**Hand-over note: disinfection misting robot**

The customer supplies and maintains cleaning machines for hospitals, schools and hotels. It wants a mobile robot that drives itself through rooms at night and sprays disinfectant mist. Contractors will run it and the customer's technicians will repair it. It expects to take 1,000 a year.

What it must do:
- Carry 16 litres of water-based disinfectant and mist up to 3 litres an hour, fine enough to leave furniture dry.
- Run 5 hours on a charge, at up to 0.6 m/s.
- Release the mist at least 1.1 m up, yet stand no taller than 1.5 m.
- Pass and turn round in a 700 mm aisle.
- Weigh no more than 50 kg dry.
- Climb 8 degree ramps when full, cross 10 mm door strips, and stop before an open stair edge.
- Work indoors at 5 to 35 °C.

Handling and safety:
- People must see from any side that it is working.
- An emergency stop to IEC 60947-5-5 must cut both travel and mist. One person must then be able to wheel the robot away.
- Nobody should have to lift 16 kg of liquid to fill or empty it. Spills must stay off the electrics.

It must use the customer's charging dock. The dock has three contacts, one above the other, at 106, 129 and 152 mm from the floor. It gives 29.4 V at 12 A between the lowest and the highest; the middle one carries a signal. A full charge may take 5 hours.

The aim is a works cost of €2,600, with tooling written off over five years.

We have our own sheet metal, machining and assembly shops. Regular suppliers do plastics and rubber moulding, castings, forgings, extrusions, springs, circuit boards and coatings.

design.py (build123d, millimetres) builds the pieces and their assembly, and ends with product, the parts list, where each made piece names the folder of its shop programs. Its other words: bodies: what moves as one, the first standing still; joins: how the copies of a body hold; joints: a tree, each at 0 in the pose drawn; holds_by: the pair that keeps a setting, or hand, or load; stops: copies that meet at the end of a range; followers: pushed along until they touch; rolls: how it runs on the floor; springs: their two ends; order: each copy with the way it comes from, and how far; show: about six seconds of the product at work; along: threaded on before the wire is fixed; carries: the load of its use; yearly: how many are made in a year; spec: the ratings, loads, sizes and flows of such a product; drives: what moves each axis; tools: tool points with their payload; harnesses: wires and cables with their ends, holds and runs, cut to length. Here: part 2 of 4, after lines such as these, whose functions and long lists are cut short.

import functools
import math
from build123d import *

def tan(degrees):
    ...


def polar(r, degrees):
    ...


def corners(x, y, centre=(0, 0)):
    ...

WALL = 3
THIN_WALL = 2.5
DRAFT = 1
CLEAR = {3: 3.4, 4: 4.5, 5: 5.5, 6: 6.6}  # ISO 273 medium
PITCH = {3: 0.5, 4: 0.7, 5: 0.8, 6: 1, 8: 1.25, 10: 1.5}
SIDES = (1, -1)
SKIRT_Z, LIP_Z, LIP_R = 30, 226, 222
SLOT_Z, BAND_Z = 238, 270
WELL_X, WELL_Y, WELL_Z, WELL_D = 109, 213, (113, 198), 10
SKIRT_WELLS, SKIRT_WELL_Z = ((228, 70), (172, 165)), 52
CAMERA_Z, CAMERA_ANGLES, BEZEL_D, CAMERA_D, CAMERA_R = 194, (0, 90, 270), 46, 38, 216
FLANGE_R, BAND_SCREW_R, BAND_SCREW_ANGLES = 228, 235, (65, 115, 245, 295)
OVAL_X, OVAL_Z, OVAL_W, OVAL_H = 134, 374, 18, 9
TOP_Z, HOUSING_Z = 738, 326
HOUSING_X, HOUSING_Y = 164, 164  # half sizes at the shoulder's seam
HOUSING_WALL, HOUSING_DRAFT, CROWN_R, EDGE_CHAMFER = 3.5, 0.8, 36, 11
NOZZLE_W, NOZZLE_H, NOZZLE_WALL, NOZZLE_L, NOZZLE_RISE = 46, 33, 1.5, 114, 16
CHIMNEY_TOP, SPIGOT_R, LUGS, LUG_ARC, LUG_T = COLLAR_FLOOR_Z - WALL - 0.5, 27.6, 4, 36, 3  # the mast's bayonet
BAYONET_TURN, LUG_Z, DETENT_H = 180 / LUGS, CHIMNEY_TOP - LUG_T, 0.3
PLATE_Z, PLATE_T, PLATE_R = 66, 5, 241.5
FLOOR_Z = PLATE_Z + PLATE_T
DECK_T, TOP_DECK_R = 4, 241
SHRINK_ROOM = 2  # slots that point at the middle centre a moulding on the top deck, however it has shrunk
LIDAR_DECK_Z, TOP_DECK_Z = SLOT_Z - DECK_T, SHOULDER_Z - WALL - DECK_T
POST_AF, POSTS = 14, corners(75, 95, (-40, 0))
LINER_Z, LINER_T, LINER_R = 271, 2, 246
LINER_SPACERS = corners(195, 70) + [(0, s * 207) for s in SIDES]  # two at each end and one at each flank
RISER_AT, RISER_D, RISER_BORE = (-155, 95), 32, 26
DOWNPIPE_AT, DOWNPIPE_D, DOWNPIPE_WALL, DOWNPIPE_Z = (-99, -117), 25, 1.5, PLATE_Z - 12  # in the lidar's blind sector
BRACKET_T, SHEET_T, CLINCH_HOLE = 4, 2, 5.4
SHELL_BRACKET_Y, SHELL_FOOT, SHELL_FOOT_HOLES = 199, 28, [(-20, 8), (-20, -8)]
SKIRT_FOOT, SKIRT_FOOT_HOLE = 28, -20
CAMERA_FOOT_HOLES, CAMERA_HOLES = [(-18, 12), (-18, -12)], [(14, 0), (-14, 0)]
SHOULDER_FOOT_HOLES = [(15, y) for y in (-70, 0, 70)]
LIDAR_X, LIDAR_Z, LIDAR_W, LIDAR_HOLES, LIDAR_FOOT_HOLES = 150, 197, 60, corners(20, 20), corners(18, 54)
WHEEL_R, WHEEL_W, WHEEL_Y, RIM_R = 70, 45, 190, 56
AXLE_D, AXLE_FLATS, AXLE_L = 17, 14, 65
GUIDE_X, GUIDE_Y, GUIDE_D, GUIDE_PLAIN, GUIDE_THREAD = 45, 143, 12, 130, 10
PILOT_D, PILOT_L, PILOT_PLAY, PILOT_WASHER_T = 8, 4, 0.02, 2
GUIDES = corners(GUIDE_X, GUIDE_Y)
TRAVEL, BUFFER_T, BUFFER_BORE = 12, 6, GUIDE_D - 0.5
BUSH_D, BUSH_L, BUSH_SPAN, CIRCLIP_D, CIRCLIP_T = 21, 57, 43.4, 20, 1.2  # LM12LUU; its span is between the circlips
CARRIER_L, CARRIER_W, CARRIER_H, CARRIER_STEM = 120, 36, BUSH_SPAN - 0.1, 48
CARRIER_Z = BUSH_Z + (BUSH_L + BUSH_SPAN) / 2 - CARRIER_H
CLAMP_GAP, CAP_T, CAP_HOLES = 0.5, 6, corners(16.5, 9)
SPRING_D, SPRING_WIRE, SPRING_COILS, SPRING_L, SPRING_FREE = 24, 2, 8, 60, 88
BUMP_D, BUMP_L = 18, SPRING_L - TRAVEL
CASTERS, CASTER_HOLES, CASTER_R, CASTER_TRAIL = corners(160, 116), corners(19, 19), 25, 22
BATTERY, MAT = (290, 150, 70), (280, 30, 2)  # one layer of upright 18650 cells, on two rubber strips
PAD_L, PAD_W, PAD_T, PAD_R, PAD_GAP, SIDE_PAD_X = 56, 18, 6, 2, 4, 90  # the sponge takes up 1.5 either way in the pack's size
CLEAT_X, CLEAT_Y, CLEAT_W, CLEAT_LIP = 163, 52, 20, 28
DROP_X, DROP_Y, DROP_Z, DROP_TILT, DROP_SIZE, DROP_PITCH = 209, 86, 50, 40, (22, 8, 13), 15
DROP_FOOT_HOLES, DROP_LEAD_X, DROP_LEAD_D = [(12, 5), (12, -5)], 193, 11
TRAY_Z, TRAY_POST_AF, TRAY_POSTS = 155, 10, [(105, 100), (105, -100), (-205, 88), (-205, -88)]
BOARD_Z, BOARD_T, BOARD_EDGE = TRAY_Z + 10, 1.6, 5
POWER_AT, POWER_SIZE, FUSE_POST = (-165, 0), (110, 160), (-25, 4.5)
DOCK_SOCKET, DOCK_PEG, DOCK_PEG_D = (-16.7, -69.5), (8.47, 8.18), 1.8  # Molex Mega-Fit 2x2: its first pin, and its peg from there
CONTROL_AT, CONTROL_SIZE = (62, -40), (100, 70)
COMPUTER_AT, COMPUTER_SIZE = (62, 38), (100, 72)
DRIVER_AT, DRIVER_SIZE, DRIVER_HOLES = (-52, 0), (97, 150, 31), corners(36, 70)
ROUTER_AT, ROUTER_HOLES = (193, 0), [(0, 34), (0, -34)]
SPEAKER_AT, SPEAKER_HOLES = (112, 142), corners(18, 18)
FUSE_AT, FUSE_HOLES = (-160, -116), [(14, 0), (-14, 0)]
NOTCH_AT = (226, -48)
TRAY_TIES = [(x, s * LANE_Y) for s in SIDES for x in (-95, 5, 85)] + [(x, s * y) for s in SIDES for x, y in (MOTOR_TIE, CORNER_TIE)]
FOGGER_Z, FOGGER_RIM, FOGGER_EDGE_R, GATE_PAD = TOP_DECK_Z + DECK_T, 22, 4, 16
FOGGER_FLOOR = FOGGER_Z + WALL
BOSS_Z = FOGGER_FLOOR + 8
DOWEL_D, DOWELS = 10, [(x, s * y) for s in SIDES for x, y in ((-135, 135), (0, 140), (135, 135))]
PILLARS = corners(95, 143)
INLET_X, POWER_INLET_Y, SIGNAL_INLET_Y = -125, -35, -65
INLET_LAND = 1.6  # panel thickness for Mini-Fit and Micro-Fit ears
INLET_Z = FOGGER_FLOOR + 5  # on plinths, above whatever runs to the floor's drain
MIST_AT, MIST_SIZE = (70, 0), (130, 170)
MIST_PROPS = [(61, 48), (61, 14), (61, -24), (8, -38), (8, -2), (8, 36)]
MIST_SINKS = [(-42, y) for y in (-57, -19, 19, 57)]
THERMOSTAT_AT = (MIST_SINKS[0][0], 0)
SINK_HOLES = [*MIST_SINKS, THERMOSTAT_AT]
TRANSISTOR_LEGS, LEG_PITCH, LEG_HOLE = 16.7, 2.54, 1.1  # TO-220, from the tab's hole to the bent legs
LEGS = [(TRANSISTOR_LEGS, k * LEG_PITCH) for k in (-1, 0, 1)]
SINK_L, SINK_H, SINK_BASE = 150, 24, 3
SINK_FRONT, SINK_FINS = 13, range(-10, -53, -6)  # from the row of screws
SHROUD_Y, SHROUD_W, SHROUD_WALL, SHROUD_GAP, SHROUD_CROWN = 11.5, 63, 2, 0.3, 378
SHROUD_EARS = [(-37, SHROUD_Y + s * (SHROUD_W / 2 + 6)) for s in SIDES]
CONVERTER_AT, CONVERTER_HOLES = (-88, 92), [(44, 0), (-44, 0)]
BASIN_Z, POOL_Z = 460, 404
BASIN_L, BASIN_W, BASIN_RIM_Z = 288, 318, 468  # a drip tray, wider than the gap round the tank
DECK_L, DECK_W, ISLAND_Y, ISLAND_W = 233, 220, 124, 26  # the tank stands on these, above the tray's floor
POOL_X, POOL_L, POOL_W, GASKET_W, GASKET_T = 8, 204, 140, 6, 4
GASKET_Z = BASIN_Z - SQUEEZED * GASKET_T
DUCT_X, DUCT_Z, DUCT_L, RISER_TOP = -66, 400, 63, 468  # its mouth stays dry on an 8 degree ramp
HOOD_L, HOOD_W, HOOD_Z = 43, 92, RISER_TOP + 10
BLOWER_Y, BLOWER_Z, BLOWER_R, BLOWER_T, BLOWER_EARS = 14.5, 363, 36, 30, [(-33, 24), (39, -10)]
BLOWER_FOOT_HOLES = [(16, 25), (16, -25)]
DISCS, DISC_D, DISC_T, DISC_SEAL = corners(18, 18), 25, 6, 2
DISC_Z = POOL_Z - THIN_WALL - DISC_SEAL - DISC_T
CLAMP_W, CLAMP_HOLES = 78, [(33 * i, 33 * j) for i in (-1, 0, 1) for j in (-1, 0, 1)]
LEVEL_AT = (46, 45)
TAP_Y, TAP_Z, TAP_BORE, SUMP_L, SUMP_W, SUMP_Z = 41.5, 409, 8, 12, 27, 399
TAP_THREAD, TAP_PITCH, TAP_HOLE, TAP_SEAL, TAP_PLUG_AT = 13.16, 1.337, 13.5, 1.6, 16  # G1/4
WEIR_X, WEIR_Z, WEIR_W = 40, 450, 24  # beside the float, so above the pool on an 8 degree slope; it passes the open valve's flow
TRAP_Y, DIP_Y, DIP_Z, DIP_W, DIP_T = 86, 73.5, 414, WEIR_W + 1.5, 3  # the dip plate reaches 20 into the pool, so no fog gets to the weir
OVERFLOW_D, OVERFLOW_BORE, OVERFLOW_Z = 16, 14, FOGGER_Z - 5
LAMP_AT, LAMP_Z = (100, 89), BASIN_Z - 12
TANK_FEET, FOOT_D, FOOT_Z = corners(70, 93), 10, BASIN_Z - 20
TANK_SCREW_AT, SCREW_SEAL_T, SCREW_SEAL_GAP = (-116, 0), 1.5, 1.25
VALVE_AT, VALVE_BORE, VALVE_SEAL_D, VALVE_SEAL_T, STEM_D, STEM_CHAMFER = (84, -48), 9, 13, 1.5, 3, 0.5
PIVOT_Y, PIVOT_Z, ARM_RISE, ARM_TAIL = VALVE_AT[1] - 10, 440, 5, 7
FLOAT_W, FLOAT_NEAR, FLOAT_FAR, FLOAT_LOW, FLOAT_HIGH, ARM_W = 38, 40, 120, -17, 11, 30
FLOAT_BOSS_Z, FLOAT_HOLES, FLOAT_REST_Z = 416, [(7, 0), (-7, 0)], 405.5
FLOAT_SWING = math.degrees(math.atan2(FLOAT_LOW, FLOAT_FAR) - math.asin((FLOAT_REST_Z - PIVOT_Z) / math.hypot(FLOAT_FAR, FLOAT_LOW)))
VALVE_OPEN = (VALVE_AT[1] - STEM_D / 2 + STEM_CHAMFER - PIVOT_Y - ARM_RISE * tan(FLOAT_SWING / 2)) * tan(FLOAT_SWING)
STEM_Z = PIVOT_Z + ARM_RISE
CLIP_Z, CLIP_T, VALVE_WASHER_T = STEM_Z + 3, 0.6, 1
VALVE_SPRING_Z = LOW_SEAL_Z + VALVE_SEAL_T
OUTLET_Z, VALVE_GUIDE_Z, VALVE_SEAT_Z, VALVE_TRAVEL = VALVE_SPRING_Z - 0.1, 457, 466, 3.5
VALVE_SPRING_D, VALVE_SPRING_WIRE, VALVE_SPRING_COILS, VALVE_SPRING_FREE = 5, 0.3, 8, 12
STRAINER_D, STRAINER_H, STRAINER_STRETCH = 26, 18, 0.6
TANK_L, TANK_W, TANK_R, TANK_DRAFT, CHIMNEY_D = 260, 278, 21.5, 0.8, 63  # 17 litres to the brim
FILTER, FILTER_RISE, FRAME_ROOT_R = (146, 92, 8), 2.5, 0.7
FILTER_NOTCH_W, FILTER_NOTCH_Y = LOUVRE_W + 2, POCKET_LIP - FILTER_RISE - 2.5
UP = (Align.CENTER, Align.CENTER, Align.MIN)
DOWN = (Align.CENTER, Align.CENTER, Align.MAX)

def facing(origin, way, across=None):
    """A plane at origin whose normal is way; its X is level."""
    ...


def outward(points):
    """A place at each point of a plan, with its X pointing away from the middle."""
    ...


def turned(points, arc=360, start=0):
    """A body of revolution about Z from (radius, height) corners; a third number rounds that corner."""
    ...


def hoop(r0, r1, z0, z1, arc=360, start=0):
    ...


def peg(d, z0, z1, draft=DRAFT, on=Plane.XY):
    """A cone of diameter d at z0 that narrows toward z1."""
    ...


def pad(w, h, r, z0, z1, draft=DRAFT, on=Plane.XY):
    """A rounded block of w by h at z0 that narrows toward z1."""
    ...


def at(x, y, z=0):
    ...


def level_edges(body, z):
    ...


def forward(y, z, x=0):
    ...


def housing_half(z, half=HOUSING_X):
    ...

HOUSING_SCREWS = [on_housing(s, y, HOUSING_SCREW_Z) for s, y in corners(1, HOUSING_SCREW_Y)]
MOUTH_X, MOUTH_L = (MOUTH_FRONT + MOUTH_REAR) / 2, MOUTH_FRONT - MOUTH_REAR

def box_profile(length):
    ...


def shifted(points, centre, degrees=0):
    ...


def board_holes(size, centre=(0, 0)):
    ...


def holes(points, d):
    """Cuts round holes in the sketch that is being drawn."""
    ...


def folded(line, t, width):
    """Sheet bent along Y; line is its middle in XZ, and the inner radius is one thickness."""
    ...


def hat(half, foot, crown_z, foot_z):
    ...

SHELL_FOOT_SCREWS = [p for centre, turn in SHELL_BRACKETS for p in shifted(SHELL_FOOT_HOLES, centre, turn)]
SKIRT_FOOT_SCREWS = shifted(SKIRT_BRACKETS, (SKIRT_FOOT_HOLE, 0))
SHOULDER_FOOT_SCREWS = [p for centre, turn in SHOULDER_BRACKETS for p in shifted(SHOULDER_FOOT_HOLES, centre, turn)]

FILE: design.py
SENSOR_FOOT_SCREWS = shifted(LIDAR_FOOT_HOLES, (LIDAR_X, 0)) + [p for a in CAMERA_ANGLES for p in shifted(CAMERA_FOOT_HOLES, polar(CAMERA_R, a), a)]
CASTER_SCREWS = [p for centre in CASTERS for p in shifted(CASTER_HOLES, centre)]
UNIT_SCREWS = shifted(ROUTER_HOLES, ROUTER_AT) + shifted(SPEAKER_HOLES, SPEAKER_AT) + shifted(FUSE_HOLES, FUSE_AT)
DROP_BRACKETS = [((DROP_X, s * (DROP_Y + DROP_SIZE[1] / 2)), s * 90) for s in SIDES]
DROP_FOOT_SCREWS = [p for centre, turn in DROP_BRACKETS for p in shifted(DROP_FOOT_HOLES, centre, turn)]
STANDOFFS = (board_holes(POWER_SIZE, POWER_AT) + board_holes(CONTROL_SIZE, CONTROL_AT) + board_holes(COMPUTER_SIZE, COMPUTER_AT)
             + shifted([FUSE_POST], POWER_AT))
BAND_SCREWS = [polar(BAND_SCREW_R, a) for a in BAND_SCREW_ANGLES]


def make_bottom_plate():
    with BuildSketch() as opening:  # for wheel, carrier and motor lead
        with Locations((0, WHEEL_Y)):
            Rectangle(2 * WHEEL_R + 12, WHEEL_W + 10)
        with Locations((0, GUIDE_Y)):
            Rectangle(CARRIER_STEM + 8, 48)
        with Locations((-33, 104)):
            Rectangle(94, 38)
        fillet(opening.vertices(), 4)
    with BuildPart() as plate:
        with BuildSketch():
            Circle(PLATE_R)
            add([opening.sketch, opening.sketch.rotate(Axis.X, 180)], mode=Mode.SUBTRACT)
            holes(POSTS, CLEAR[6])
            holes(TRAY_POSTS, CLEAR[5])
            holes(GUIDES, PILOT_D)  # reamed H7 in the jig, to the carriers' pitch
            holes([DOWNPIPE_AT], DOWNPIPE_D + 0.4)
            holes(CASTER_SCREWS + SHELL_FOOT_SCREWS + SKIRT_FOOT_SCREWS + corners(CLEAT_X, CLEAT_Y), 5)
            holes(UNIT_SCREWS + DROP_FOOT_SCREWS, 3)
            holes([(DROP_LEAD_X, s * DROP_Y) for s in SIDES], DROP_LEAD_D)
            holes([SPEAKER_AT], 34)
            with Locations((NOTCH_AT[0] + 9, NOTCH_AT[1])):  # open, so that the bumper's sleeved lead leaves with the front shell
                SlotOverall(32, 14, mode=Mode.SUBTRACT)
        extrude(amount=PLATE_T)
    return plate.part


def make_lidar_deck():
    with BuildPart() as deck:
        with BuildSketch():
            Circle(LIP_R - 0.5)
            with Locations((LIDAR_X, 0)):
                RectangleRounded(LIDAR_W + 2, LIDAR_W + 2, 6, mode=Mode.SUBTRACT)
            holes(POSTS, CLEAR[6])
            holes(GUIDES, CLEAR[5])
            holes(SENSOR_FOOT_SCREWS, 4)
            holes([RISER_AT], RISER_D + 0.4)
            holes([DOWNPIPE_AT], DOWNPIPE_D + 1)
        extrude(amount=DECK_T)
    return deck.part


def make_top_deck():
    with BuildPart() as deck:
        with BuildSketch():
            Circle(TOP_DECK_R)
            with Locations((-PLATE_R, 0)):  # key switch and leads
                RectangleRounded(110, 56, 8, mode=Mode.SUBTRACT)
            with Locations((INLET_X, (POWER_INLET_Y + SIGNAL_INLET_Y) / 2)):  # the fogger's two plugs
                RectangleRounded(44, 74, 10, mode=Mode.SUBTRACT)
            with Locations(*outward(DOWELS)):
                SlotCenterToCenter(SHRINK_ROOM, DOWEL_D + 0.5, mode=Mode.SUBTRACT)
            holes([DOWNPIPE_AT], DOWNPIPE_D + 0.4)
            holes(LINER_SPACERS + BAND_SCREWS + SHOULDER_FOOT_SCREWS, 4)
            holes(POSTS, CLEAR[6])
        extrude(amount=DECK_T)
    return deck.part


def make_slot_liner():
    with BuildPart() as liner:
        with BuildSketch():
            Circle(LINER_R)
            holes(POSTS, 18)
            holes(LINER_SPACERS, CLEAR[4])
            holes([RISER_AT], RISER_D + 0.4)
            holes([DOWNPIPE_AT], DOWNPIPE_D + 1)
        extrude(amount=LINER_T)
    return liner.part


def bore_depth(size):
    return 3 * size + 2


def tapped_bore(size):
    """A blind tapped hole down from z = 0, with the drill's point."""
    core = (size - PITCH[size]) / 2
    depth = bore_depth(size)
    return turned([(0, 0), (size / 2, 0), (size / 2, 4 - depth), (core, 4 - depth), (core, -depth), (0, -depth - core * tan(31))])


def post(across, length, size):
    with BuildPart() as rod:
        with BuildSketch():
            RegularPolygon(across / 2, 6, major_radius=False)
        extrude(amount=length)
        with Locations(Pos(0, 0, length), Rot(180, 0, 0)):
            add(tapped_bore(size), mode=Mode.SUBTRACT)
    return rod.part


POST_L, TRAY_POST_L, UPPER_POST_L = LIDAR_DECK_Z - FLOOR_Z, TRAY_Z - FLOOR_Z, TOP_DECK_Z - SLOT_Z


def make_lower_post():
    return post(POST_AF, POST_L, 6)


def make_tray_post():
    return post(TRAY_POST_AF, TRAY_POST_L, 5)


def make_upper_post():
    return post(POST_AF, UPPER_POST_L, 6)


def make_guide():
    """Hardened h6 shafting, with a pilot below, and above a thread for the preload nuts; locked together, they hold it against its screws."""
    pilot, r, stud = (PILOT_D - PILOT_PLAY) / 2, GUIDE_D / 2, GUIDE_THREAD / 2
    with BuildPart() as rod:
        add(turned([(0, -PILOT_L), (pilot - 0.4, -PILOT_L), (pilot, 0.4 - PILOT_L), (pilot, 0), (r, 0), (r, GUIDE_PLAIN), (stud, GUIDE_PLAIN + 2),
                    (stud, POST_L - 0.8), (stud - 0.8, POST_L), (0, POST_L)]))
        with Locations(Pos(0, 0, POST_L), Pos(0, 0, -PILOT_L) * Rot(180, 0, 0)):
            add(tapped_bore(5), mode=Mode.SUBTRACT)
    return rod.part


STEM_DROP = CARRIER_Z - (WHEEL_R - AXLE_FLATS / 2 + CLAMP_GAP)
AXLE_SLOT = AXLE_D + 0.1


def make_carrier():
    with BuildPart() as carrier:
        with BuildSketch():
            RectangleRounded(CARRIER_L, CARRIER_W, 6)
        extrude(amount=CARRIER_H)
        Box(CARRIER_STEM, CARRIER_W, STEM_DROP, align=DOWN)
        with Locations((0, 0, -STEM_DROP)):
            Box(AXLE_SLOT, CARRIER_W, AXLE_FLATS - CLAMP_GAP, align=UP, mode=Mode.SUBTRACT)
        with Locations(*[(s * GUIDE_X, 0, CARRIER_H) for s in SIDES]):  # H7 seats of the bushes
            CounterSinkHole(BUSH_D / 2, BUSH_D / 2 + 0.3, counter_sink_angle=90)
        with Locations(*[Pos(x, y, -STEM_DROP) * Rot(180, 0, 0) for x, y in CAP_HOLES]):
            add(tapped_bore(6), mode=Mode.SUBTRACT)
    return carrier.part


def make_axle_cap():
    with BuildPart() as cap:
        with BuildSketch():
            RectangleRounded(CARRIER_STEM + 4, CARRIER_W, 3)
            holes(CAP_HOLES, CLEAR[6])
        extrude(amount=CAP_T)
    return cap.part


def tube(outer, bore, length):
    with BuildPart() as body:
        with BuildSketch():
            Circle(outer / 2)
            Circle(bore / 2, mode=Mode.SUBTRACT)
        extrude(amount=length)
    return body.part


def make_wheel_spring():
    return tube(SPRING_D, SPRING_D - 2 * SPRING_WIRE, SPRING_L)


def make_bump_stop():
    return tube(BUMP_D, BUFFER_BORE, BUMP_L)


def make_droop_stop():
    return tube(SPRING_D, BUFFER_BORE, BUFFER_T)


RISER_L, DOWNPIPE_L, OVERFLOW_L = LINER_Z - SLOT_Z, FOGGER_Z - 1 - DOWNPIPE_Z, WEIR_Z - THIN_WALL - OVERFLOW_Z


def make_downpipe():
    """Leads whatever the fogger spills through the chassis to the floor."""
    return tube(DOWNPIPE_D, DOWNPIPE_D - 2 * DOWNPIPE_WALL, DOWNPIPE_L)


def make_overflow_tube():
    return tube(OVERFLOW_D, OVERFLOW_BORE, OVERFLOW_L)


def make_riser():
    """Hides the cables in the lidar slot, and keeps them off both edges."""
    with BuildPart() as riser:
        with Locations((0, 0, -5)):
            Cylinder(RISER_D / 2, RISER_L + 10, align=UP)
        chamfer(riser.edges().filter_by(GeomType.CIRCLE), 0.5)
        Cylinder(RISER_D / 2 + 2, RISER_L, align=UP)
        Hole(RISER_BORE / 2)
    return riser.part


SHELL_BRACKET_LINE = [(-SHELL_FOOT, BRACKET_T / 2), (-BRACKET_T / 2, BRACKET_T / 2), (-BRACKET_T / 2, WELL_Z[1] + 10 - FLOOR_Z)]
SKIRT_BRACKET_LINE = [(-SKIRT_FOOT, -BRACKET_T / 2), (-BRACKET_T / 2, -BRACKET_T / 2), (-BRACKET_T / 2, SKIRT_WELL_Z - 8 - PLATE_Z)]
CAMERA_BRACKET_LINE = [(-26, -SHEET_T / 2), (-SHEET_T / 2, -SHEET_T / 2), (-SHEET_T / 2, CAMERA_Z - 20 - LIDAR_DECK_Z)]
SHOULDER_BRACKET_LINE = [(24, BRACKET_T / 2), (-BRACKET_T / 2, BRACKET_T / 2), (-BRACKET_T / 2, OVAL_Z + 8 - FOGGER_Z)]
LIDAR_BRACKET_LINE = hat(40, 62, LIDAR_Z - SHEET_T / 2 - LIDAR_DECK_Z, -SHEET_T / 2)
DROP_BRACKET_LINE = [(17, -SHEET_T / 2), (SHEET_T / 2, -SHEET_T / 2), (SHEET_T / 2, DROP_Z - 9.5 - PLATE_Z)]
CLEAT_LEG, CLEAT_TOP = BATTERY[0] / 2 + PAD_GAP + SHEET_T / 2 - CLEAT_X, MAT[2] + BATTERY[2] + PAD_GAP + SHEET_T / 2
CLEAT_LINE = [(CLEAT_LEG - CLEAT_LIP, CLEAT_TOP), (CLEAT_LEG, CLEAT_TOP), (CLEAT_LEG, SHEET_T / 2), (9, SHEET_T / 2)]
BATTERY_TRAY_LINE = hat(BATTERY[1] / 2 + PAD_GAP + SHEET_T / 2, 0, SHEET_T / 2, PAD_W + 8)[1:-1]


def make_shell_bracket():
    with BuildPart() as bracket:
        add(folded(SHELL_BRACKET_LINE, BRACKET_T, 30))
        with BuildSketch(Plane.YZ):
            with Locations((0, sum(WELL_Z) / 2 - FLOOR_Z)):
                RectangleRounded(40, WELL_Z[1] - WELL_Z[0] + 20, 3)
        extrude(amount=-BRACKET_T)
        with BuildSketch(Plane.YZ):
            with Locations(*[(s * (WELL_Y - SHELL_BRACKET_Y), z - FLOOR_Z) for s in SIDES for z in WELL_Z]):
                Circle(4 / 2)
        extrude(amount=-BRACKET_T, mode=Mode.SUBTRACT)
        with Locations(*SHELL_FOOT_HOLES):
            Hole(CLEAR[5] / 2)
    return bracket.part


def make_skirt_bracket():
    with BuildPart() as bracket:
        add(folded(SKIRT_BRACKET_LINE, BRACKET_T, 16))
        with Locations(forward(0, SKIRT_WELL_Z - PLATE_Z)):
            Hole(4 / 2)
        with Locations((SKIRT_FOOT_HOLE, 0)):
            Hole(CLEAR[5] / 2)
    return bracket.part


def make_camera_bracket():
    with BuildPart() as bracket:
        add(folded(CAMERA_BRACKET_LINE, SHEET_T, 40))
        with BuildSketch(forward(0, CAMERA_Z - LIDAR_DECK_Z)):
            RectangleRounded(18, 12, 2)
            with Locations(*CAMERA_HOLES):
                Circle(CLEAR[3] / 2)
        extrude(amount=-SHEET_T, mode=Mode.SUBTRACT)
        with Locations(*CAMERA_FOOT_HOLES):
            Hole(CLEAR[4] / 2)
    return bracket.part


def make_shoulder_bracket():
    top = SHOULDER_BRACKET_LINE[-1][1]
    with BuildPart() as bracket:
        add(folded(SHOULDER_BRACKET_LINE, BRACKET_T, 180))
        with BuildSketch(Plane.YZ):
            with Locations((0, top)):
                RectangleRounded(2 * OVAL_X + 18, 36, 6, align=(Align.CENTER, Align.MAX))
            holes([(s * OVAL_X, OVAL_Z - FOGGER_Z) for s in SIDES], 4)
        extrude(amount=-BRACKET_T)
        with Locations(*SHOULDER_FOOT_HOLES):
            Hole(CLEAR[4] / 2)
    return bracket.part


def make_lidar_bracket():
    with BuildPart() as bracket:
        add(folded(LIDAR_BRACKET_LINE, SHEET_T, 56))
        with Locations(*LIDAR_HOLES):
            Hole(CLEAR[3] / 2)
        with Locations(*shifted(LIDAR_FOOT_HOLES, (0, 0), 90)):
            Hole(CLEAR[4] / 2)
    return bracket.part


def make_drop_bracket():
    """Either side takes the same bracket, and one diagonal of its four holes."""
    with BuildPart() as bracket:
        add(folded(DROP_BRACKET_LINE, SHEET_T, 20))
        with Locations(*[forward(y, z) for y, z in corners(*polar(DROP_PITCH / 2, DROP_TILT), (0, DROP_Z - PLATE_Z))]):
            Hole(3 / 2)
        with Locations(*DROP_FOOT_HOLES):
            Hole(CLEAR[3] / 2)
    return bracket.part


def make_battery_cleat():
    """Set in its slot until its pad presses the pack. With the rear pair off, the pack slides out rearward."""
    with BuildPart() as cleat:
        add(folded(CLEAT_LINE, SHEET_T, CLEAT_W))
        with BuildSketch():
            SlotOverall(CLEAR[5] + 2, CLEAR[5])
        extrude(amount=SHEET_T, mode=Mode.SUBTRACT)
    return cleat.part


def make_battery_tray():
    with BuildPart() as tray:
        add(folded(BATTERY_TRAY_LINE, SHEET_T, 250))
        with BuildSketch():
            RectangleRounded(2 * CLEAT_Y + CLEAT_W + 4, 2 * CLEAT_X + 18, 4)
            with Locations((0, CLEAT_X + 9), (0, -CLEAT_X - 9)):
                RectangleRounded(2 * CLEAT_Y - CLEAT_W - 4, 40, 4, mode=Mode.SUBTRACT)
            holes(corners(CLEAT_Y, CLEAT_X), CLEAR[5])
        extrude(amount=SHEET_T)
    return tray.part


def cut_pad(length, width, thickness):
    with BuildPart() as body:
        with BuildSketch():
            RectangleRounded(length, width, PAD_R)
        extrude(amount=thickness)
    return body.part


def make_battery_mat():
    return cut_pad(*MAT)


def make_battery_pad():
    return cut_pad(PAD_L, PAD_W, PAD_T)


def make_cleat_pad():
    return cut_pad(PAD_W, PAD_W, PAD_T)


def make_equipment_tray():
    with BuildPart() as tray:
        with BuildSketch() as outline:
            half = [(118, 118), (-42, 118), (-42, 93), (-104, 93), (-104, 84), (-196, 84), (-196, 96), (-222, 96),
                    (-222, 62), (-196, 62)]  # open under the power board's fuses
            Polygon(*half, *[(x, -y) for x, y in reversed(half)], align=None)
            fillet(outline.vertices(), 3)
            holes([p for p in POSTS if p[0] > 0], POST_AF + 4)
            holes(TRAY_POSTS, CLEAR[5])
            holes(STANDOFFS, 4.2)
            holes(shifted(DRIVER_HOLES, DRIVER_AT), CLINCH_HOLE)
            with Locations(*TRAY_TIES):  # a bridge for each cable tie
                with GridLocations(0, 9, 1, 2):
                    RectangleRounded(7, 3, 1, mode=Mode.SUBTRACT)
        extrude(amount=SHEET_T)
    return tray.part


def bare_board(size, more=()):
    with BuildPart() as board:
        with BuildSketch():
            Rectangle(*size)
            holes([*board_holes(size), *more], 3.2)
        extrude(amount=BOARD_T)
    return board.part


def make_power_board():
    with BuildPart() as board:
        add(bare_board(POWER_SIZE, [FUSE_POST]))
        with Locations(*shifted([DOCK_PEG], DOCK_SOCKET)):
            Hole(DOCK_PEG_D / 2)
    return board.part


def make_control_board():
    return bare_board(CONTROL_SIZE)


def make_mist_board():
    with BuildPart() as board:
        add(bare_board(MIST_SIZE, SINK_HOLES))
        with Locations(*[leg for sink in MIST_SINKS for leg in shifted(LEGS, sink)], *shifted(LEGS[::2], THERMOSTAT_AT)):
            Hole(LEG_HOLE / 2)
    return board.part


# ---------------------------------------------------------------- Inside the fogger

BLOWER_BACK, INTAKE_X = (DUCT_X - BLOWER_T / 2, BLOWER_Y), DUCT_X + BLOWER_T / 2
SINKS, SINK_Z = shifted(SINK_HOLES, MIST_AT), BOSS_Z + BOARD_T
FINS_FRONT, FINS_REAR = SINKS[0][0] + SINK_FINS[0] + 1, SINKS[0][0] + SINK_FINS[-1] - 1
BASE_SCREWS = ([(*p, BOSS_Z + BOARD_T) for p in board_holes(MIST_SIZE, MIST_AT)]
               + [(*p, BOSS_Z + SHEET_T) for p in shifted(CONVERTER_HOLES, CONVERTER_AT) + shifted(BLOWER_FOOT_HOLES, BLOWER_BACK, 180) + SHROUD_EARS])
INLETS = {"power": (POWER_INLET_Y, 9, 13), "signal": (SIGNAL_INLET_Y, 10, 10)}  # y, and the panel cut-out
FLOAT_AT = (VALVE_AT[0], PIVOT_Y)
FLOAT_DOWN, POPPET_DOWN = Pos(*FLOAT_AT, PIVOT_Z) * Rot(-FLOAT_SWING, 0, 0), Pos(*VALVE_AT, -VALVE_OPEN)
VALVE_SPRING_L = VALVE_GUIDE_Z - VALVE_SPRING_Z + VALVE_OPEN
TAP_PLANE = facing((POOL_X - POOL_L / 2 - THIN_WALL + (BASIN_Z - TAP_Z) * tan(DRAFT), TAP_Y, TAP_Z), (-1, 0, -tan(DRAFT)))


def base_rim(inset, z0, z1, draft):
    """The base follows the inside of the housing."""
    with BuildPart() as body:
        for z in (z0, z1):
            less = HOUSING_WALL + 0.1 + inset + (z - FOGGER_Z) * tan(draft)
            with BuildSketch(Plane.XY.offset(z)):
                RectangleRounded(2 * (housing_half(FOGGER_Z) - less), 2 * (housing_half(FOGGER_Z, HOUSING_Y) - less), 20 - inset)
        loft(ruled=True)
    return body.part


def pillar_core(grow=0):
    top = BASIN_Z - 2 * THIN_WALL
    return turned([(0, FOGGER_Z - 1), (9 + grow, FOGGER_Z - 1), (6.8 + grow, top + grow), (0, top + grow)])


def head_pocket(grow=0):
    return peg(15 + 2 * grow, FOGGER_Z - 1, FOGGER_Z + 4 + grow, 5)


def inlet_pockets():
    return [pad(w + 7, h + 7, 1, FOGGER_Z, INLET_Z - INLET_LAND, 5, at(INLET_X, y)) for y, w, h in INLETS.values()]


def floor_drain(grow=0):
    """The overflow tube hangs in it, and the gap round the tube drains the floor."""
    return peg(OVERFLOW_D + 2.6 + 2 * grow, FOGGER_FLOOR, OVERFLOW_Z - 4, DRAFT, at(*DOWNPIPE_AT))

def make_fogger_base(drilled=True):
    rim_z, top = FOGGER_Z + FOGGER_RIM, BASIN_Z - THIN_WALL
    with BuildPart() as base:
        add(base_rim(0, FOGGER_Z, rim_z, HOUSING_DRAFT))
        fillet(level_edges(base, FOGGER_Z), FOGGER_EDGE_R)
        # A pad for the gate, below the housing's edge
        add(base_rim(0, FOGGER_Z, rim_z, HOUSING_DRAFT) & pad(GATE_PAD, GATE_PAD, 0, rim_z, FOGGER_Z, DRAFT, at(HOUSING_X, 0)))
        add(base_rim(4.4, FOGGER_FLOOR, rim_z, -HOUSING_DRAFT), mode=Mode.SUBTRACT)
        with Locations(*PILLARS):  # these carry basin and tank
            add(peg(22.6, FOGGER_FLOOR, top))
            add(pillar_core(), mode=Mode.SUBTRACT)
            add(peg(8.4, top - THIN_WALL, top - 12))
            add(peg(3.4, top, top - 12, 0.5), mode=Mode.SUBTRACT)
        fillet(level_edges(base, FOGGER_FLOOR), WALL / 2)
        with Locations(*POSTS):  # room for the top deck's screw heads
            add(head_pocket(THIN_WALL) & hoop(0, 20, FOGGER_FLOOR, BOSS_Z))
            add(head_pocket(), mode=Mode.SUBTRACT)
        with Locations(*DOWELS):
            r = DOWEL_D / 2
            add(turned([(0, FOGGER_Z), (r, FOGGER_Z), (r - 0.1, FOGGER_Z - 6), (r - 1.2, FOGGER_Z - 9), (0, FOGGER_Z - 9)]))
            add(peg(5.2, FOGGER_FLOOR, FOGGER_Z - 6.5, 2), mode=Mode.SUBTRACT)
        with Locations(*[p[:2] for p in BASE_SCREWS]):
            add(peg(7, FOGGER_FLOOR, BOSS_Z))
            add(peg(2.3, BOSS_Z, FOGGER_FLOOR - 0.6, 0.5), mode=Mode.SUBTRACT)
        with Locations(*shifted(MIST_PROPS, MIST_AT)):  # under the board's sockets
            add(pad(2, 8, 0, FOGGER_FLOOR, BOSS_Z))
        # Ribs that shut the shroud from below; the cross one carries the heat sink
        add(pad(2, SHROUD_W + 2, 0, FOGGER_FLOOR, SINK_Z, DRAFT, at(FINS_REAR + 1, SHROUD_Y)))
        with Locations(*[((INTAKE_X + FINS_REAR) / 2 + 0.5, SHROUD_Y + s * (SHROUD_W - SHROUD_WALL) / 2) for s in SIDES]):
            add(pad(FINS_REAR - INTAKE_X, 2, 0, FOGGER_FLOOR, BOSS_Z))
        add(floor_drain(1.4))
        add(floor_drain(), mode=Mode.SUBTRACT)
        add(pad(OVERFLOW_D + 4, 2, 0, OVERFLOW_Z - 4, OVERFLOW_Z - 1, DRAFT, at(*DOWNPIPE_AT)))  # keeps the tube from dropping
        add([pad(w + 11, h + 11, 3, FOGGER_FLOOR, INLET_Z, 5, at(INLET_X, y)) for y, w, h in INLETS.values()])
        add(inlet_pockets(), mode=Mode.SUBTRACT)
        for y, w, h in INLETS.values():
            with Locations((INLET_X, y, INLET_Z)):
                Box(w, h, WALL, align=DOWN, mode=Mode.SUBTRACT)
        if drilled:
            with Locations(*HOUSING_SCREWS):  # for M3 heat-set inserts
                Hole(2, 10)
    return base.part


def pool(grow=0):
    """The basin's well, with the gasket's step round it."""
    on, step = at(POOL_X, 0), GASKET_Z
    wide = 2 * (GASKET_W + 1 + grow)
    return (pad(POOL_L + 2 * grow, POOL_W + 2 * grow, 14 + grow, BASIN_Z, POOL_Z - grow, DRAFT, on)
            + pad(POOL_L + wide, POOL_W + wide, 14 + wide / 2, BASIN_Z, step - grow, DRAFT, on))


def gutter(grow=0):
    """A pocket beside the pool, which fills from under the dip plate, and the weir from it into the drip tray."""
    near, w = POOL_W / 2 - 20, WEIR_W + 2 * grow
    return [pad(w, far - near, 3 + grow, BASIN_Z, floor - grow, DRAFT, at(WEIR_X, (near + far) / 2))
            for far, floor in ((TRAP_Y + grow, POOL_Z), (ISLAND_Y, WEIR_Z))]


def sump(grow=0):
    """Lets the drain tap lie level with the pool's floor."""
    return pad(SUMP_L + 2 * grow, SUMP_W + 2 * grow, 2 + grow, BASIN_Z, SUMP_Z - grow, DRAFT, at(POOL_X + (SUMP_L - POOL_L) / 2, TAP_Y))


def foot_wells(grow=0):
    """Funnels for the tank's feet."""
    return [peg(FOOT_D + 8 + 2 * grow, BASIN_Z, FOOT_Z - grow, 10, at(*p)) for p in TANK_FEET]


def air_riser(grow=0, bottom=POOL_Z - THIN_WALL):
    return pad(NOZZLE_H + 0.2 + 2 * grow, NOZZLE_W + 0.2 + 2 * grow, 2.5 + grow, RISER_TOP, bottom, -0.6, at(DUCT_X, 0))


def drip_tray(inset=0):
    """Takes what is spilt round the tank, and what passes the weir, to the overflow tube."""
    return pad(BASIN_L - 2 * inset, BASIN_W - 2 * inset, 16 - inset, BASIN_RIM_Z, WEIR_Z - THIN_WALL + inset)


def basin_decks(inset=0):
    """The deck round the pool, and an island over each pillar."""
    span, reach = (WEIR_Z - THIN_WALL, BASIN_Z - inset), BASIN_W - 2 * ISLAND_Y
    return [pad(DECK_L - 2 * inset, DECK_W - 2 * inset, 14 - inset, *span, DRAFT, at(POOL_X, 0)),
            *[pad(ISLAND_W - 2 * inset, reach - 2 * inset, 6 - inset, *span, DRAFT, at(x, math.copysign(BASIN_W / 2, y))) for x, y in PILLARS]]


def tank_body(inset=0, top=TOP_Z - WALL):
    more = 2 * (top - TOP_Z + WALL) * tan(TANK_DRAFT) - 2 * inset
    with BuildPart() as body:
        add(pad(TANK_L + more, TANK_W + more, TANK_R + more / 2, top, BASIN_Z + inset, TANK_DRAFT, at(MOUTH_X, 0)))
        fillet(body.edges().group_by(Axis.Z)[0], 5 - inset)
    return body.part


def dip_groove():
    low = DIP_W - 2 * (GASKET_Z - DIP_Z) * tan(DRAFT)
    return pad(low + 0.1, DIP_T + 0.1, 0, DIP_Z, GASKET_Z, -DRAFT, at(WEIR_X, DIP_Y))


def make_dip_plate():
    high = GASKET_Z - DIP_Z
    with BuildPart() as plate:
        with BuildSketch():
            Trapezoid(DIP_W, high, 90 - DRAFT, align=(Align.CENTER, Align.MIN))
        extrude(amount=DIP_T)
    return plate.part


def make_basin(drilled=True):
    under = POOL_Z - THIN_WALL
    with BuildPart() as basin:
        add(drip_tray())
        add(drip_tray(THIN_WALL) - basin_decks(), mode=Mode.SUBTRACT)
        add(basin_decks(THIN_WALL), mode=Mode.SUBTRACT)
        pocket, channel = gutter(THIN_WALL)
        add([pool(THIN_WALL), pocket, channel & basin_decks()[0], sump(THIN_WALL), *foot_wells(THIN_WALL)])
        add([pool(), *gutter(), sump(), *foot_wells()], mode=Mode.SUBTRACT)
        add(dip_groove(), mode=Mode.SUBTRACT)
        with Locations((*TANK_SCREW_AT, WEIR_Z)):  # a kerb round the tank's screw
            add(peg(FOOT_D + 7, 0, 8) - peg(FOOT_D + 2.6, 0, 8, -DRAFT))
            Hole(CLEAR[5] / 2, THIN_WALL)
        with Locations(DOWNPIPE_AT):
            add(peg(OVERFLOW_BORE + 0.08, WEIR_Z - THIN_WALL, WEIR_Z - 16, 0.6))
            add(peg(OVERFLOW_BORE - 3, WEIR_Z, WEIR_Z - 16, 0.6), mode=Mode.SUBTRACT)
        with Locations(LAMP_AT):  # the lamp shines through deck and tank, so that the liquid's line shows in the window
            add(peg(8.4, BASIN_Z - THIN_WALL, LAMP_Z + 1) - peg(4.92, BASIN_Z - THIN_WALL, LAMP_Z + 1, 0))
        add(air_riser(2))
        add(air_riser(), mode=Mode.SUBTRACT)
        # A baffle that keeps waves off the float, and the float's rest
        add(pad(2.2, 60, 0, POOL_Z, POOL_Z + 32, 0.55, at(50, 0)))
        add(pad(2, 16, 0, POOL_Z, FLOAT_REST_Z, DRAFT, at(FLOAT_AT[0], PIVOT_Y + FLOAT_FAR - 3)))
        with Locations(*DISCS):
            add(peg(DISC_D + 4.2, under, under - 6) - peg(DISC_D + 0.3, under, under - 6, -DRAFT))
            add(peg(18, under, POOL_Z, -10), mode=Mode.SUBTRACT)
        with Locations(*CLAMP_HOLES):
            add(peg(7.6, under, DISC_Z))
            add(peg(2.8, DISC_Z, under + 0.3, 0.5), mode=Mode.SUBTRACT)
        with Locations(*shifted(FLOAT_HOLES, FLOAT_AT)):
            add(peg(7, POOL_Z, FLOAT_BOSS_Z))
            add(peg(2.3, FLOAT_BOSS_Z, POOL_Z + 1, 0.5), mode=Mode.SUBTRACT)
        with Locations((*LEVEL_AT, POOL_Z)):
            Hole(8.2 / 2, THIN_WALL)
        with Locations(*[(*p, BASIN_Z) for p in PILLARS]):
            Hole(CLEAR[4] / 2, THIN_WALL)
        if drilled:
            with Locations(TAP_PLANE):
                Hole(TAP_HOLE / 2, THIN_WALL + 1)
    return basin.part


def chimney(grow=0, bottom=BASIN_Z):
    return peg(CHIMNEY_D + 2 * grow, CHIMNEY_TOP, bottom, -TANK_DRAFT)


def hood(grow=0):
    """A pocket in the tank's floor; it turns the riser's air down onto the water."""
    return pad(HOOD_L + 2 * grow, HOOD_W + 2 * grow, 5 + grow, BASIN_Z, HOOD_Z + grow, DRAFT, at(DUCT_X, 0))


def tank_sprue(end=FOOT_Z):
    """It is cut off level with the feet."""
    return peg(5, BASIN_Z, end, 0.6, at(0, CHIMNEY_D))


def make_tank():
    with BuildPart() as tank:
        add(tank_body())
        # The fill mark that shows in the grip recess
        with BuildSketch(facing((MOUTH_X - TANK_L / 2, -105, TOP_Z - WALL), (-1, 0, -tan(TANK_DRAFT)))) as mark:
            Polygon((-9, 0), (-8, -48), (8, -48), (9, 0), align=None)
            fillet(mark.vertices().group_by(Axis.Y)[0], 7)
        extrude(amount=0.7, both=True)
        add(tank_body(THIN_WALL), mode=Mode.SUBTRACT)
        add([chimney(THIN_WALL), hood(THIN_WALL)])
        add([chimney(), hood()], mode=Mode.SUBTRACT)
        with PolarLocations(0, LUGS):  # the collar locks under these
            add(hoop(SPIGOT_R + 0.4, CHIMNEY_D / 2 + 1, LUG_Z, CHIMNEY_TOP, LUG_ARC, -LUG_ARC / 2))
        with Locations(*TANK_FEET):  # they place the tank, and keep the valve's stem off a table
            add(peg(FOOT_D, BASIN_Z, FOOT_Z) - peg(5, FOOT_Z, BASIN_Z, 0.6))
        with Locations(TANK_SCREW_AT):  # for an M4 heat-set insert
            add(peg(FOOT_D, BASIN_Z, WEIR_Z))
            add([peg(5, WEIR_Z, WEIR_Z + 6, 0), peg(4.6, WEIR_Z + 6, BASIN_Z, 0.6)], mode=Mode.SUBTRACT)
        add(tank_sprue())
        with Locations(VALVE_AT):  # the outlet with a lip at each end, the stem's guide ribs, and the strainer's seat
            r, floor = VALVE_BORE / 2, BASIN_Z + THIN_WALL
            add(turned([(0, OUTLET_Z), (r + 0.6, OUTLET_Z), (r + 2, OUTLET_Z + 1.5), (r + 2.2, floor - 1), (r + 2.1, VALVE_SEAT_Z - 1.5),
                        (r + 0.65, VALVE_SEAT_Z), (0, VALVE_SEAT_Z)]))
            add([peg(VALVE_BORE, VALVE_GUIDE_Z, z, -DRAFT) for z in (OUTLET_Z, VALVE_SEAT_Z)], mode=Mode.SUBTRACT)
            add(peg(STRAINER_D + STRAINER_STRETCH, floor, VALVE_SEAT_Z, 0.6) - peg(STRAINER_D - 3, floor, VALVE_SEAT_Z, -DRAFT))
            with PolarLocations(STEM_D / 2 + 2.15, 4):
                add(pad(4, 1.3, 0, VALVE_GUIDE_Z, VALVE_SEAT_Z - 1.5, 0.55))
    return tank.part


def make_basin_gasket():
    with BuildPart() as gasket:
        with BuildSketch():
            RectangleRounded(POOL_L + 1 + 2 * GASKET_W, POOL_W + 1 + 2 * GASKET_W, 14.5 + GASKET_W)
            RectangleRounded(POOL_L + 1, POOL_W + 1, 14.5, mode=Mode.SUBTRACT)
        extrude(amount=GASKET_T)
    return gasket.part


def make_disc_clamp():
    with BuildPart() as clamp:
        with BuildSketch():
            RectangleRounded(CLAMP_W, CLAMP_W, 6)
            holes(DISCS, 18)
            holes(CLAMP_HOLES, 3.8)
        extrude(amount=SHEET_T)
    return clamp.part


STEM_L = VALVE_SEAT_Z + VALVE_TRAVEL + VALVE_SEAL_T - STEM_Z
POPPET_HEAD, CLIP_GROOVE_D, CLIP_GROOVE_W = 1.5, 2.3, 0.65  # DIN 6799


def make_poppet():
    groove = CLIP_Z - STEM_Z
    with BuildPart() as poppet:
        add(turned([(0, 0), (STEM_D / 2 - STEM_CHAMFER, 0), (STEM_D / 2, STEM_CHAMFER), (STEM_D / 2, STEM_L), (VALVE_SEAL_D / 2, STEM_L),
                    (VALVE_SEAL_D / 2, STEM_L + POPPET_HEAD), (0, STEM_L + POPPET_HEAD)]))
        add(hoop(CLIP_GROOVE_D / 2, STEM_D, groove, groove + CLIP_GROOVE_W), mode=Mode.SUBTRACT)
    return poppet.part


def make_valve_seal():
    return tube(VALVE_SEAL_D, STEM_D - 0.5, VALVE_SEAL_T)


def make_valve_spring():
    return tube(VALVE_SPRING_D, VALVE_SPRING_D - 2 * VALVE_SPRING_WIRE, VALVE_SPRING_L)


def float_cups(inset=0):
    """The float's bell, and the arm that shuts the valve: at 30 of depth, and with 0.23 N more for each millimetre above that."""
    return [pad(FLOAT_W - 2 * inset, FLOAT_FAR - FLOAT_NEAR - 2 * inset, 6 - inset, FLOAT_LOW, FLOAT_HIGH - inset, DRAFT,
                at(0, (FLOAT_FAR + FLOAT_NEAR) / 2)),
            pad(ARM_W - 2 * inset, FLOAT_NEAR + THIN_WALL + ARM_TAIL - 2 * inset, 0, FLOAT_LOW, ARM_RISE - inset, DRAFT,
                at(0, (FLOAT_NEAR + THIN_WALL - ARM_TAIL) / 2))]


def make_float(drilled=True):
    with BuildPart() as lever:
        add(float_cups())
        add(float_cups(THIN_WALL), mode=Mode.SUBTRACT)
        if drilled:
            with Locations(Plane.YZ):
                Hole(2.95 / 2)
    return lever.part


FOAM_T = 12


def make_float_foam():
    with BuildPart() as foam:
        with BuildSketch():
            RectangleRounded(FLOAT_W - 2 * THIN_WALL, FLOAT_FAR - FLOAT_NEAR - 2 * THIN_WALL, 3)
        extrude(amount=FOAM_T)
    return foam.part


FLOAT_BRACKET_T = 1.5
FLOAT_BRACKET_LINE = hat((ARM_W + FLOAT_BRACKET_T) / 2 + 0.3, 0, FLOAT_BRACKET_T / 2, PIVOT_Z + 5 - FLOAT_BOSS_Z)[1:-1]
BLOWER_BRACKET_LINE = [(24, SHEET_T / 2), (SHEET_T / 2, SHEET_T / 2), (SHEET_T / 2, BLOWER_Z + 30 - BOSS_Z)]


def make_float_bracket():
    with BuildPart() as bracket:
        add(folded(FLOAT_BRACKET_LINE, FLOAT_BRACKET_T, 12))
        with Locations(*FLOAT_HOLES):
            Hole(3.2 / 2)
        with Locations(forward(0, PIVOT_Z - FLOAT_BOSS_Z)):
            Hole(3.25 / 2)
    return bracket.part


def make_blower_bracket():
    with BuildPart() as bracket:
        add(folded(BLOWER_BRACKET_LINE, SHEET_T, 92))
        with Locations(*BLOWER_FOOT_HOLES):
            Hole(3.2 / 2)
        with Locations(*[forward(y, BLOWER_Z + z - BOSS_Z) for y, z in BLOWER_EARS]):
            Hole(CLEAR[4] / 2)
    return bracket.part


def make_duct():
    return box_profile(DUCT_L)


def sink_section():
    """A flat for the transistors, and the fins behind it."""
    fins = [p for y in SINK_FINS for p in ((y + 0.9, SINK_BASE), (y + 0.7, SINK_H), (y - 0.7, SINK_H), (y - 0.9, SINK_BASE))]
    return [(SINK_FRONT, 0), (SINK_FRONT, SINK_BASE), *fins, (fins[-1][0], 0)]


def make_heat_sink():
    """One for all four transistors, whose collectors share the 36 V rail."""
    with BuildPart() as sink:
        with BuildSketch(Plane.YZ):
            Polygon(*sink_section(), align=None)
        extrude(amount=SINK_L / 2, both=True)
        with Locations(*[(y, 0) for _, y in SINK_HOLES]):
            Hole(3.2 / 2)
    return sink.part


COVER_Z = SINK_Z + SINK_H + SHROUD_GAP


def fin_cover(z0=COVER_Z, z1=COVER_Z + SHROUD_WALL):
    return pad(FINS_FRONT - FINS_REAR + 1, SINK_L, 2, z0, z1, 0, at((FINS_FRONT + FINS_REAR + 1) / 2, 0))


def shroud_hump(inset=0):
    """From the middle of the fins, under the transducers, to the blower's intake."""
    mouth_x, top, crown = INTAKE_X + SHROUD_GAP - inset, BLOWER_Z + 26 - inset, SHROUD_CROWN - inset
    front, rear = FINS_FRONT + 1 - 1.5 * inset, FINS_REAR + 2 * inset
    with BuildPart() as body:
        with BuildSketch(Plane.XZ) as outline:
            Polygon((mouth_x, BOSS_Z), (rear - (COVER_Z - BOSS_Z) * tan(DRAFT), BOSS_Z), (rear, COVER_Z), (front, COVER_Z), (front, COVER_Z + SHROUD_WALL),
                    (-inset / 3, crown), (-30 - inset / 3, crown), (-43 - inset / 3, top), (mouth_x + 0.6, top), align=None)
            fillet([v for v in outline.vertices() if v.Y > crown - 1 and v.X > mouth_x + 1], 2 * SHROUD_WALL)
        extrude(amount=SINK_L, both=True)
        add(pad(SINK_L, SHROUD_W - 2 * inset, 0, BOSS_Z, top, DRAFT, at(0, SHROUD_Y)), mode=Mode.INTERSECT)
        if inset:
            fillet([e for e in body.edges() if min((e @ 0).Z, (e @ 1).Z) > COVER_Z - 0.1 and (e @ 0.5).Z > COVER_Z + 0.1
                    and abs((e % 0.5).Y) < 0.1], inset / 2)
    return body.part


def make_shroud():
    """All the blower's air, about 22 m3/h, enters the fins at their two ends: 0.6 K/W, or 26 K at 36 W with the air's own warming."""
    with BuildPart() as shroud:
        add([fin_cover(), shroud_hump()])
        with BuildSketch(Plane.XY.offset(BOSS_Z)):
            with Locations(*SHROUD_EARS):
                RectangleRounded(12, 15, 1)
            holes(SHROUD_EARS, 3.2)
        extrude(amount=SHROUD_WALL)
        roots = [e for z in (BOSS_Z, COVER_Z) for e in level_edges(shroud, z + SHROUD_WALL) if abs((e % 0.5).X) > 0.9]
        fillet([e for e in roots if abs(e.center().Y - SHROUD_Y) < SHROUD_W / 2], SHROUD_WALL / 2)
        add(shroud_hump(SHROUD_WALL), mode=Mode.SUBTRACT)
    return shroud.part


def make_filter():
    with BuildPart() as foam:
        with BuildSketch():
            RectangleRounded(FILTER[0] + 0.6, FILTER[1] + 0.6, 1.5)
            with Locations((0, FILTER_NOTCH_Y)):
                RectangleRounded(FILTER_NOTCH_W, FILTER[1], 1.5, align=(Align.CENTER, Align.MIN), mode=Mode.SUBTRACT)
        extrude(amount=FILTER[2])
    return foam.part


# ---------------------------------------------------------------- Bought parts

@functools.cache
def screw(name):
    """A screw by its standard and size; the head bears on z = 0."""
    kind, size = name.split()
    d, length = map(float, size.lstrip("M").split("x"))
    r = d / 2
    tip = [(0, -length), (0.3, -length), (r, 0.8 * d - length)] if kind == "TAPPING" else [(0, -length), (0.78 * r, -length), (r, 0.12 * d - length)]
    head = {"ISO4762": [(r, 0), (0.75 * d + 0.5, 0), (0.75 * d + 0.5, d, 0.4), (0, d)],
            "ISO7380": [(r, 0), (0.95 * d, 0), (0.95 * d, 0.1 * d), (0.75 * d, 0.38 * d), (0.4 * d, 0.55 * d), (0, 0.55 * d)],
            "ISO10642": [(r, -0.62 * d), (1.12 * d, 0), (0, 0)],
            "ISO4026": [(r, 0), (0, 0)],
            "TAPPING": [(r, 0), (0.95 * d, 0), (0.95 * d, 0.48 * d), (0.62 * d, 0.83 * d), (0, 0.83 * d)]}[kind]
    with BuildPart() as body:
        add(turned(tip + head))
        with BuildSketch(Plane.XY.offset(head[-1][1])):
            if kind == "TAPPING":
                Rectangle(d, 0.22 * d)
                Rectangle(0.22 * d, d)
            else:
                RegularPolygon({"ISO4762": 0.41, "ISO4026": 0.25}.get(kind, 0.32) * d, 6, major_radius=False)
        extrude(amount=-0.38 * d, mode=Mode.SUBTRACT)
    return body.part


def nut(d, across, high):
    with BuildPart() as body:
        with BuildSketch():
            RegularPolygon(across / 2, 6, major_radius=False)
            Circle(d / 2, mode=Mode.SUBTRACT)
        extrude(amount=high)
    return body.part


def lock_nut(d, across, high):
    with BuildPart() as body:
        add(nut(d, across, 0.8 * d))
        add(turned([(d / 2, 0.8 * d), (0.47 * across, 0.8 * d), (0.4 * across, high), (d / 2, high)]))
    return body.part


def hex_bolt(d, across, length):
    with BuildPart() as body:
        add(nut(d, across, 0.7 * d))
        add(hoop(0, d / 2, -length, 0.7 * d))
    return body.part


def make_thumb_screw():
    with BuildPart() as body:
        add(turned([(0, -10), (1.6, -10), (2, -9.5), (2, 0), (4, 0), (4, 6), (8, 6, 0.4), (8, 9.5, 0.4), (0, 9.5)]))
    return body.part


def make_bush():
    with BuildPart() as bush:
        add(tube(BUSH_D - 0.02, GUIDE_D + 0.04, BUSH_L))
        chamfer(bush.edges().filter_by(GeomType.CIRCLE), 0.3)
        for s in SIDES:
            near = (BUSH_L + s * BUSH_SPAN) / 2
            add(hoop(CIRCLIP_D / 2, BUSH_D, near, near + s * (CIRCLIP_T + 0.1)), mode=Mode.SUBTRACT)
    return bush.part


def make_circlip():
    with BuildPart() as clip:
        add(tube(CIRCLIP_D + 5.4, CIRCLIP_D, CIRCLIP_T))
        Box(CIRCLIP_D, 2, 4, align=(Align.MIN, Align.CENTER, Align.CENTER), mode=Mode.SUBTRACT)
    return clip.part


def make_clinch_nut():
    with BuildPart() as body:
        add(turned([(2, -0.9), (CLINCH_HOLE / 2, -0.9), (CLINCH_HOLE / 2, 0), (7.9 / 2, 0), (7.9 / 2, 2), (2, 2)]))
    return body.part


def o_ring(bore, cord):
    with BuildPart() as ring:
        Torus((bore + cord) / 2, cord / 2)
    return ring.part


def make_clip():
    with BuildPart() as clip:
        add(tube(6, CLIP_GROOVE_D, CLIP_T))
        Box(4, 1.9, 2, align=(Align.MIN, Align.CENTER, Align.CENTER), mode=Mode.SUBTRACT)
    return clip.part


def make_pin_retainer():
    with BuildPart() as washer:
        add(turned([(4.85, 0), (4.85, 0.3), (3, 0.3), (1.49, 1.3), (1.49, 0.9), (2.9, 0)]))
    return washer.part


SPACER_L = TOP_DECK_Z - LINER_Z - LINER_T


def make_liner_spacer():
    with BuildPart() as spacer:
        add(nut(4, 7, SPACER_L))
        add(hoop(0, 2, 10, SPACER_L + 5))
    return spacer.part


def make_hub_stator():
    """Shaft with flats, wound core of 27 teeth, encoder, and the brake's magnet with its sprung plate. Z points outboard."""
    r = AXLE_D / 2
    with BuildPart() as stator:
        add(turned([(0, -AXLE_L), (r - 0.5, -AXLE_L), (r, 0.5 - AXLE_L), (r, -11), (11, -11), (11, -9), (24, -9), (24, -5), (11, -5), (11, -2),
                    (30, -2), (30, -11), (35, -11), (35, -16, 3), (46, -16, 3), (46, -11), (49, -11), (49, 11), (46, 11), (46, 16, 3), (35, 16, 3),
                    (35, 11), (34, 11), (34, 16), (24, 16), (24, 8), (11, 8), (11, 9), (r, 9), (r, 19), (0, 19)]))
        with PolarLocations(43, 27):
            Box(14, 2, 40, mode=Mode.SUBTRACT)
        with Locations(*[(0, s * (AXLE_FLATS / 2 + 2), -AXLE_L) for s in SIDES]):
            Box(AXLE_D, 4, CARRIER_W, align=UP, mode=Mode.SUBTRACT)
    return stator.part


def make_hub_rotor():
    """Drum with 30 magnets, and a cover with a bearing seat on each side; the outer one carries the brake's lining."""
    w = WHEEL_W / 2
    with BuildPart() as rotor:
        add(turned([(9, -w), (RIM_R, -w), (RIM_R, w), (24, w), (20, w + 1), (0, w + 1), (0, 20), (15, 20), (15, 19), (17.5, 19), (17.5, 9), (21, 9),
                    (23, 19), (52.5, 19), (52.5, -19), (23, -19), (21, -11), (17.5, -11), (17.5, -21), (15, -21), (15, -21.5), (9, -21.5)]))
        add(hoop(24, 34, 16.2, 19))
        with PolarLocations(51.1, 30):
            Box(3, 9, 22)
        with Locations((0, 0, w)):
            with PolarLocations(48, 6):
                Cylinder(3, 1.5, align=UP)
    return rotor.part


def make_tyre():
    w = WHEEL_W / 2
    with BuildPart() as tyre:
        add(turned([(RIM_R, -w), (WHEEL_R, -w, 7), (WHEEL_R, w, 7), (RIM_R, w)]))
        add([hoop(WHEEL_R - 2, WHEEL_R + 1, z - 1, z + 1) for z in (-7, 7)], mode=Mode.SUBTRACT)
    return tyre.part


def make_caster_plate():
    with BuildPart() as plate:
        with BuildSketch():
            RectangleRounded(50, 50, 5)
            holes(CASTER_HOLES, CLEAR[5])
        extrude(amount=-2.5)
        add(turned([(0, -2.5), (17, -2.5), (17, -7), (4, -7), (4, -12.2), (8, -12.2), (8, -14), (0, -14)]))
    return plate.part


def make_caster_fork():
    axle = (-CASTER_TRAIL, CASTER_R - PLATE_Z)
    with BuildPart() as fork:
        add(hoop(4.1, 19, -12.1, -7.1))
        for s in SIDES:
            with BuildSketch(Plane.XZ.offset(s * 11)):
                Polygon((13, -12), (-13, -12), (axle[0] - 6, axle[1] + 3), (axle[0] + 4, axle[1] - 5), align=None)
                with Locations(axle):
                    Circle(7)
            extrude(amount=s * 2.5)
        with Locations((axle[0], 0, axle[1])):
            Cylinder(3, 28, rotation=(90, 0, 0))
    return fork.part


def make_caster_wheel():
    with BuildPart() as wheel:
        half = [(3.05, 10.7), (8, 10.7), (9, 6), (17, 6), (18, 10), (CASTER_R, 10, 4)]
        add(turned(half + [(p[0], -p[1], *p[2:]) for p in reversed(half)]))
    return wheel.part


DRIVER_SOCKETS = {"supply": ("XT30", -33, -22), "bus": ("JST PH 3", 38, -18), "left phases": ("MR30", 10, 52), "right phases": ("MR30", 10, -52),
                  "left sensors": ("JST PH 7", 34, 46), "right sensors": ("JST PH 7", 34, -46), "enable": ("JST XH 3", -33, -46)}
COMPUTER_SOCKETS = {"supply": ("JST XH 2", -41, 16), "serial": ("JST PH 3", 0, -29), "left camera": ("JST PH 4", -28, 29),
                    "right camera": ("JST PH 4", -28, -29), "front camera": ("JST PH 4", 26, 29), "lidar": ("JST PH 5", 22, -29),
                    "router": ("JST PH 6", 40, -6), "speaker": ("JST PH 2", 42, 14)}
ROUTER_SOCKETS = {"supply": ("JST XH 2", -12, 20), "data": ("JST PH 6", -12, 2)}
LIDAR_SOCKETS = {"supply": ("JST PH 2", -16, 20), "data": ("JST PH 5", 4, 14)}
SOCKET_H, ROUTER_H, AERIAL_AT = 6, 24, (12, 18)


def socket_blocks(sockets, on):
    with BuildPart() as blocks:
        with BuildSketch(on):
            for plug, x, y in sockets.values():
                with Locations((x, y)):
                    Rectangle(2 * int(plug[-1]) + 5 if plug.startswith("JST") else 13, 6)
        extrude(amount=SOCKET_H)
    return blocks.part


def make_motor_driver():
    length, width, high = DRIVER_SIZE
    with BuildPart() as driver:
        with BuildSketch():
            RectangleRounded(length, width, 3)
            holes(DRIVER_HOLES, CLEAR[4])
        extrude(amount=3)
        with BuildSketch():
            RectangleRounded(length, width - 22, 3)
        extrude(amount=high - SOCKET_H)
        add(socket_blocks(DRIVER_SOCKETS, at(0, 0, high - SOCKET_H)))
    return driver.part


def make_computer():
    with BuildPart() as computer:
        add(bare_board(COMPUTER_SIZE))
        with Locations((0, 0, BOARD_T)):
            Box(50, 38, 5, align=UP)
            with GridLocations(6, 0, 9, 1):
                Box(2, 38, 16, align=UP)
        add(socket_blocks(COMPUTER_SOCKETS, at(0, 0, BOARD_T)))
    return computer.part


def make_router():
    with BuildPart() as router:
        with BuildSketch():
            RectangleRounded(48, 78, 3)
            holes(ROUTER_HOLES, CLEAR[3])
        extrude(amount=3)
        with BuildSketch():
            RectangleRounded(48, 58, 3)
        extrude(amount=ROUTER_H)
        add(socket_blocks(ROUTER_SOCKETS, at(0, 0, ROUTER_H)))
        with Locations((*AERIAL_AT, ROUTER_H)):  # SMA jack
            Cylinder(6.35 / 2, 6, align=UP)
    return router.part


def make_aerial():
    with BuildPart() as aerial:
        add(turned([(6.35 / 2, 0), (5, 0), (5, 20), (3.5, 60, 2), (0, 60), (0, 7), (6.35 / 2, 7)]))
    return aerial.part


def make_speaker():
    with BuildPart() as speaker:
        with BuildSketch():
            RectangleRounded(44, 44, 4)
            holes(SPEAKER_HOLES, CLEAR[3])
        extrude(amount=3)
        add(turned([(0, 3), (19, 3), (13, 12), (13, 20), (0, 20)]))
        add(turned([(0, 0), (17, 0), (6, 7), (0, 5)]), mode=Mode.SUBTRACT)
    return speaker.part


def make_main_fuse():
    with BuildPart() as holder:
        with BuildSketch():
            RectangleRounded(38, 12, 3)
            holes(FUSE_HOLES, CLEAR[3])
        extrude(amount=3)
        Box(16, 34, 30, align=UP)
        Box(5, 19, 42, align=UP)
    return holder.part


BATTERY_SOCKET = (-BATTERY[0] / 2 - 3, 0, 58)


def make_battery():
    with BuildPart() as battery:
        Box(*BATTERY, align=UP)
        fillet(battery.edges(), 3)
        with Locations(BATTERY_SOCKET):
            Box(4, 18, 10, align=(Align.MIN, Align.CENTER, Align.CENTER))
    return battery.part


LIDAR_BACK = facing((-LIDAR_W / 2, 0, 0), (-1, 0, 0))
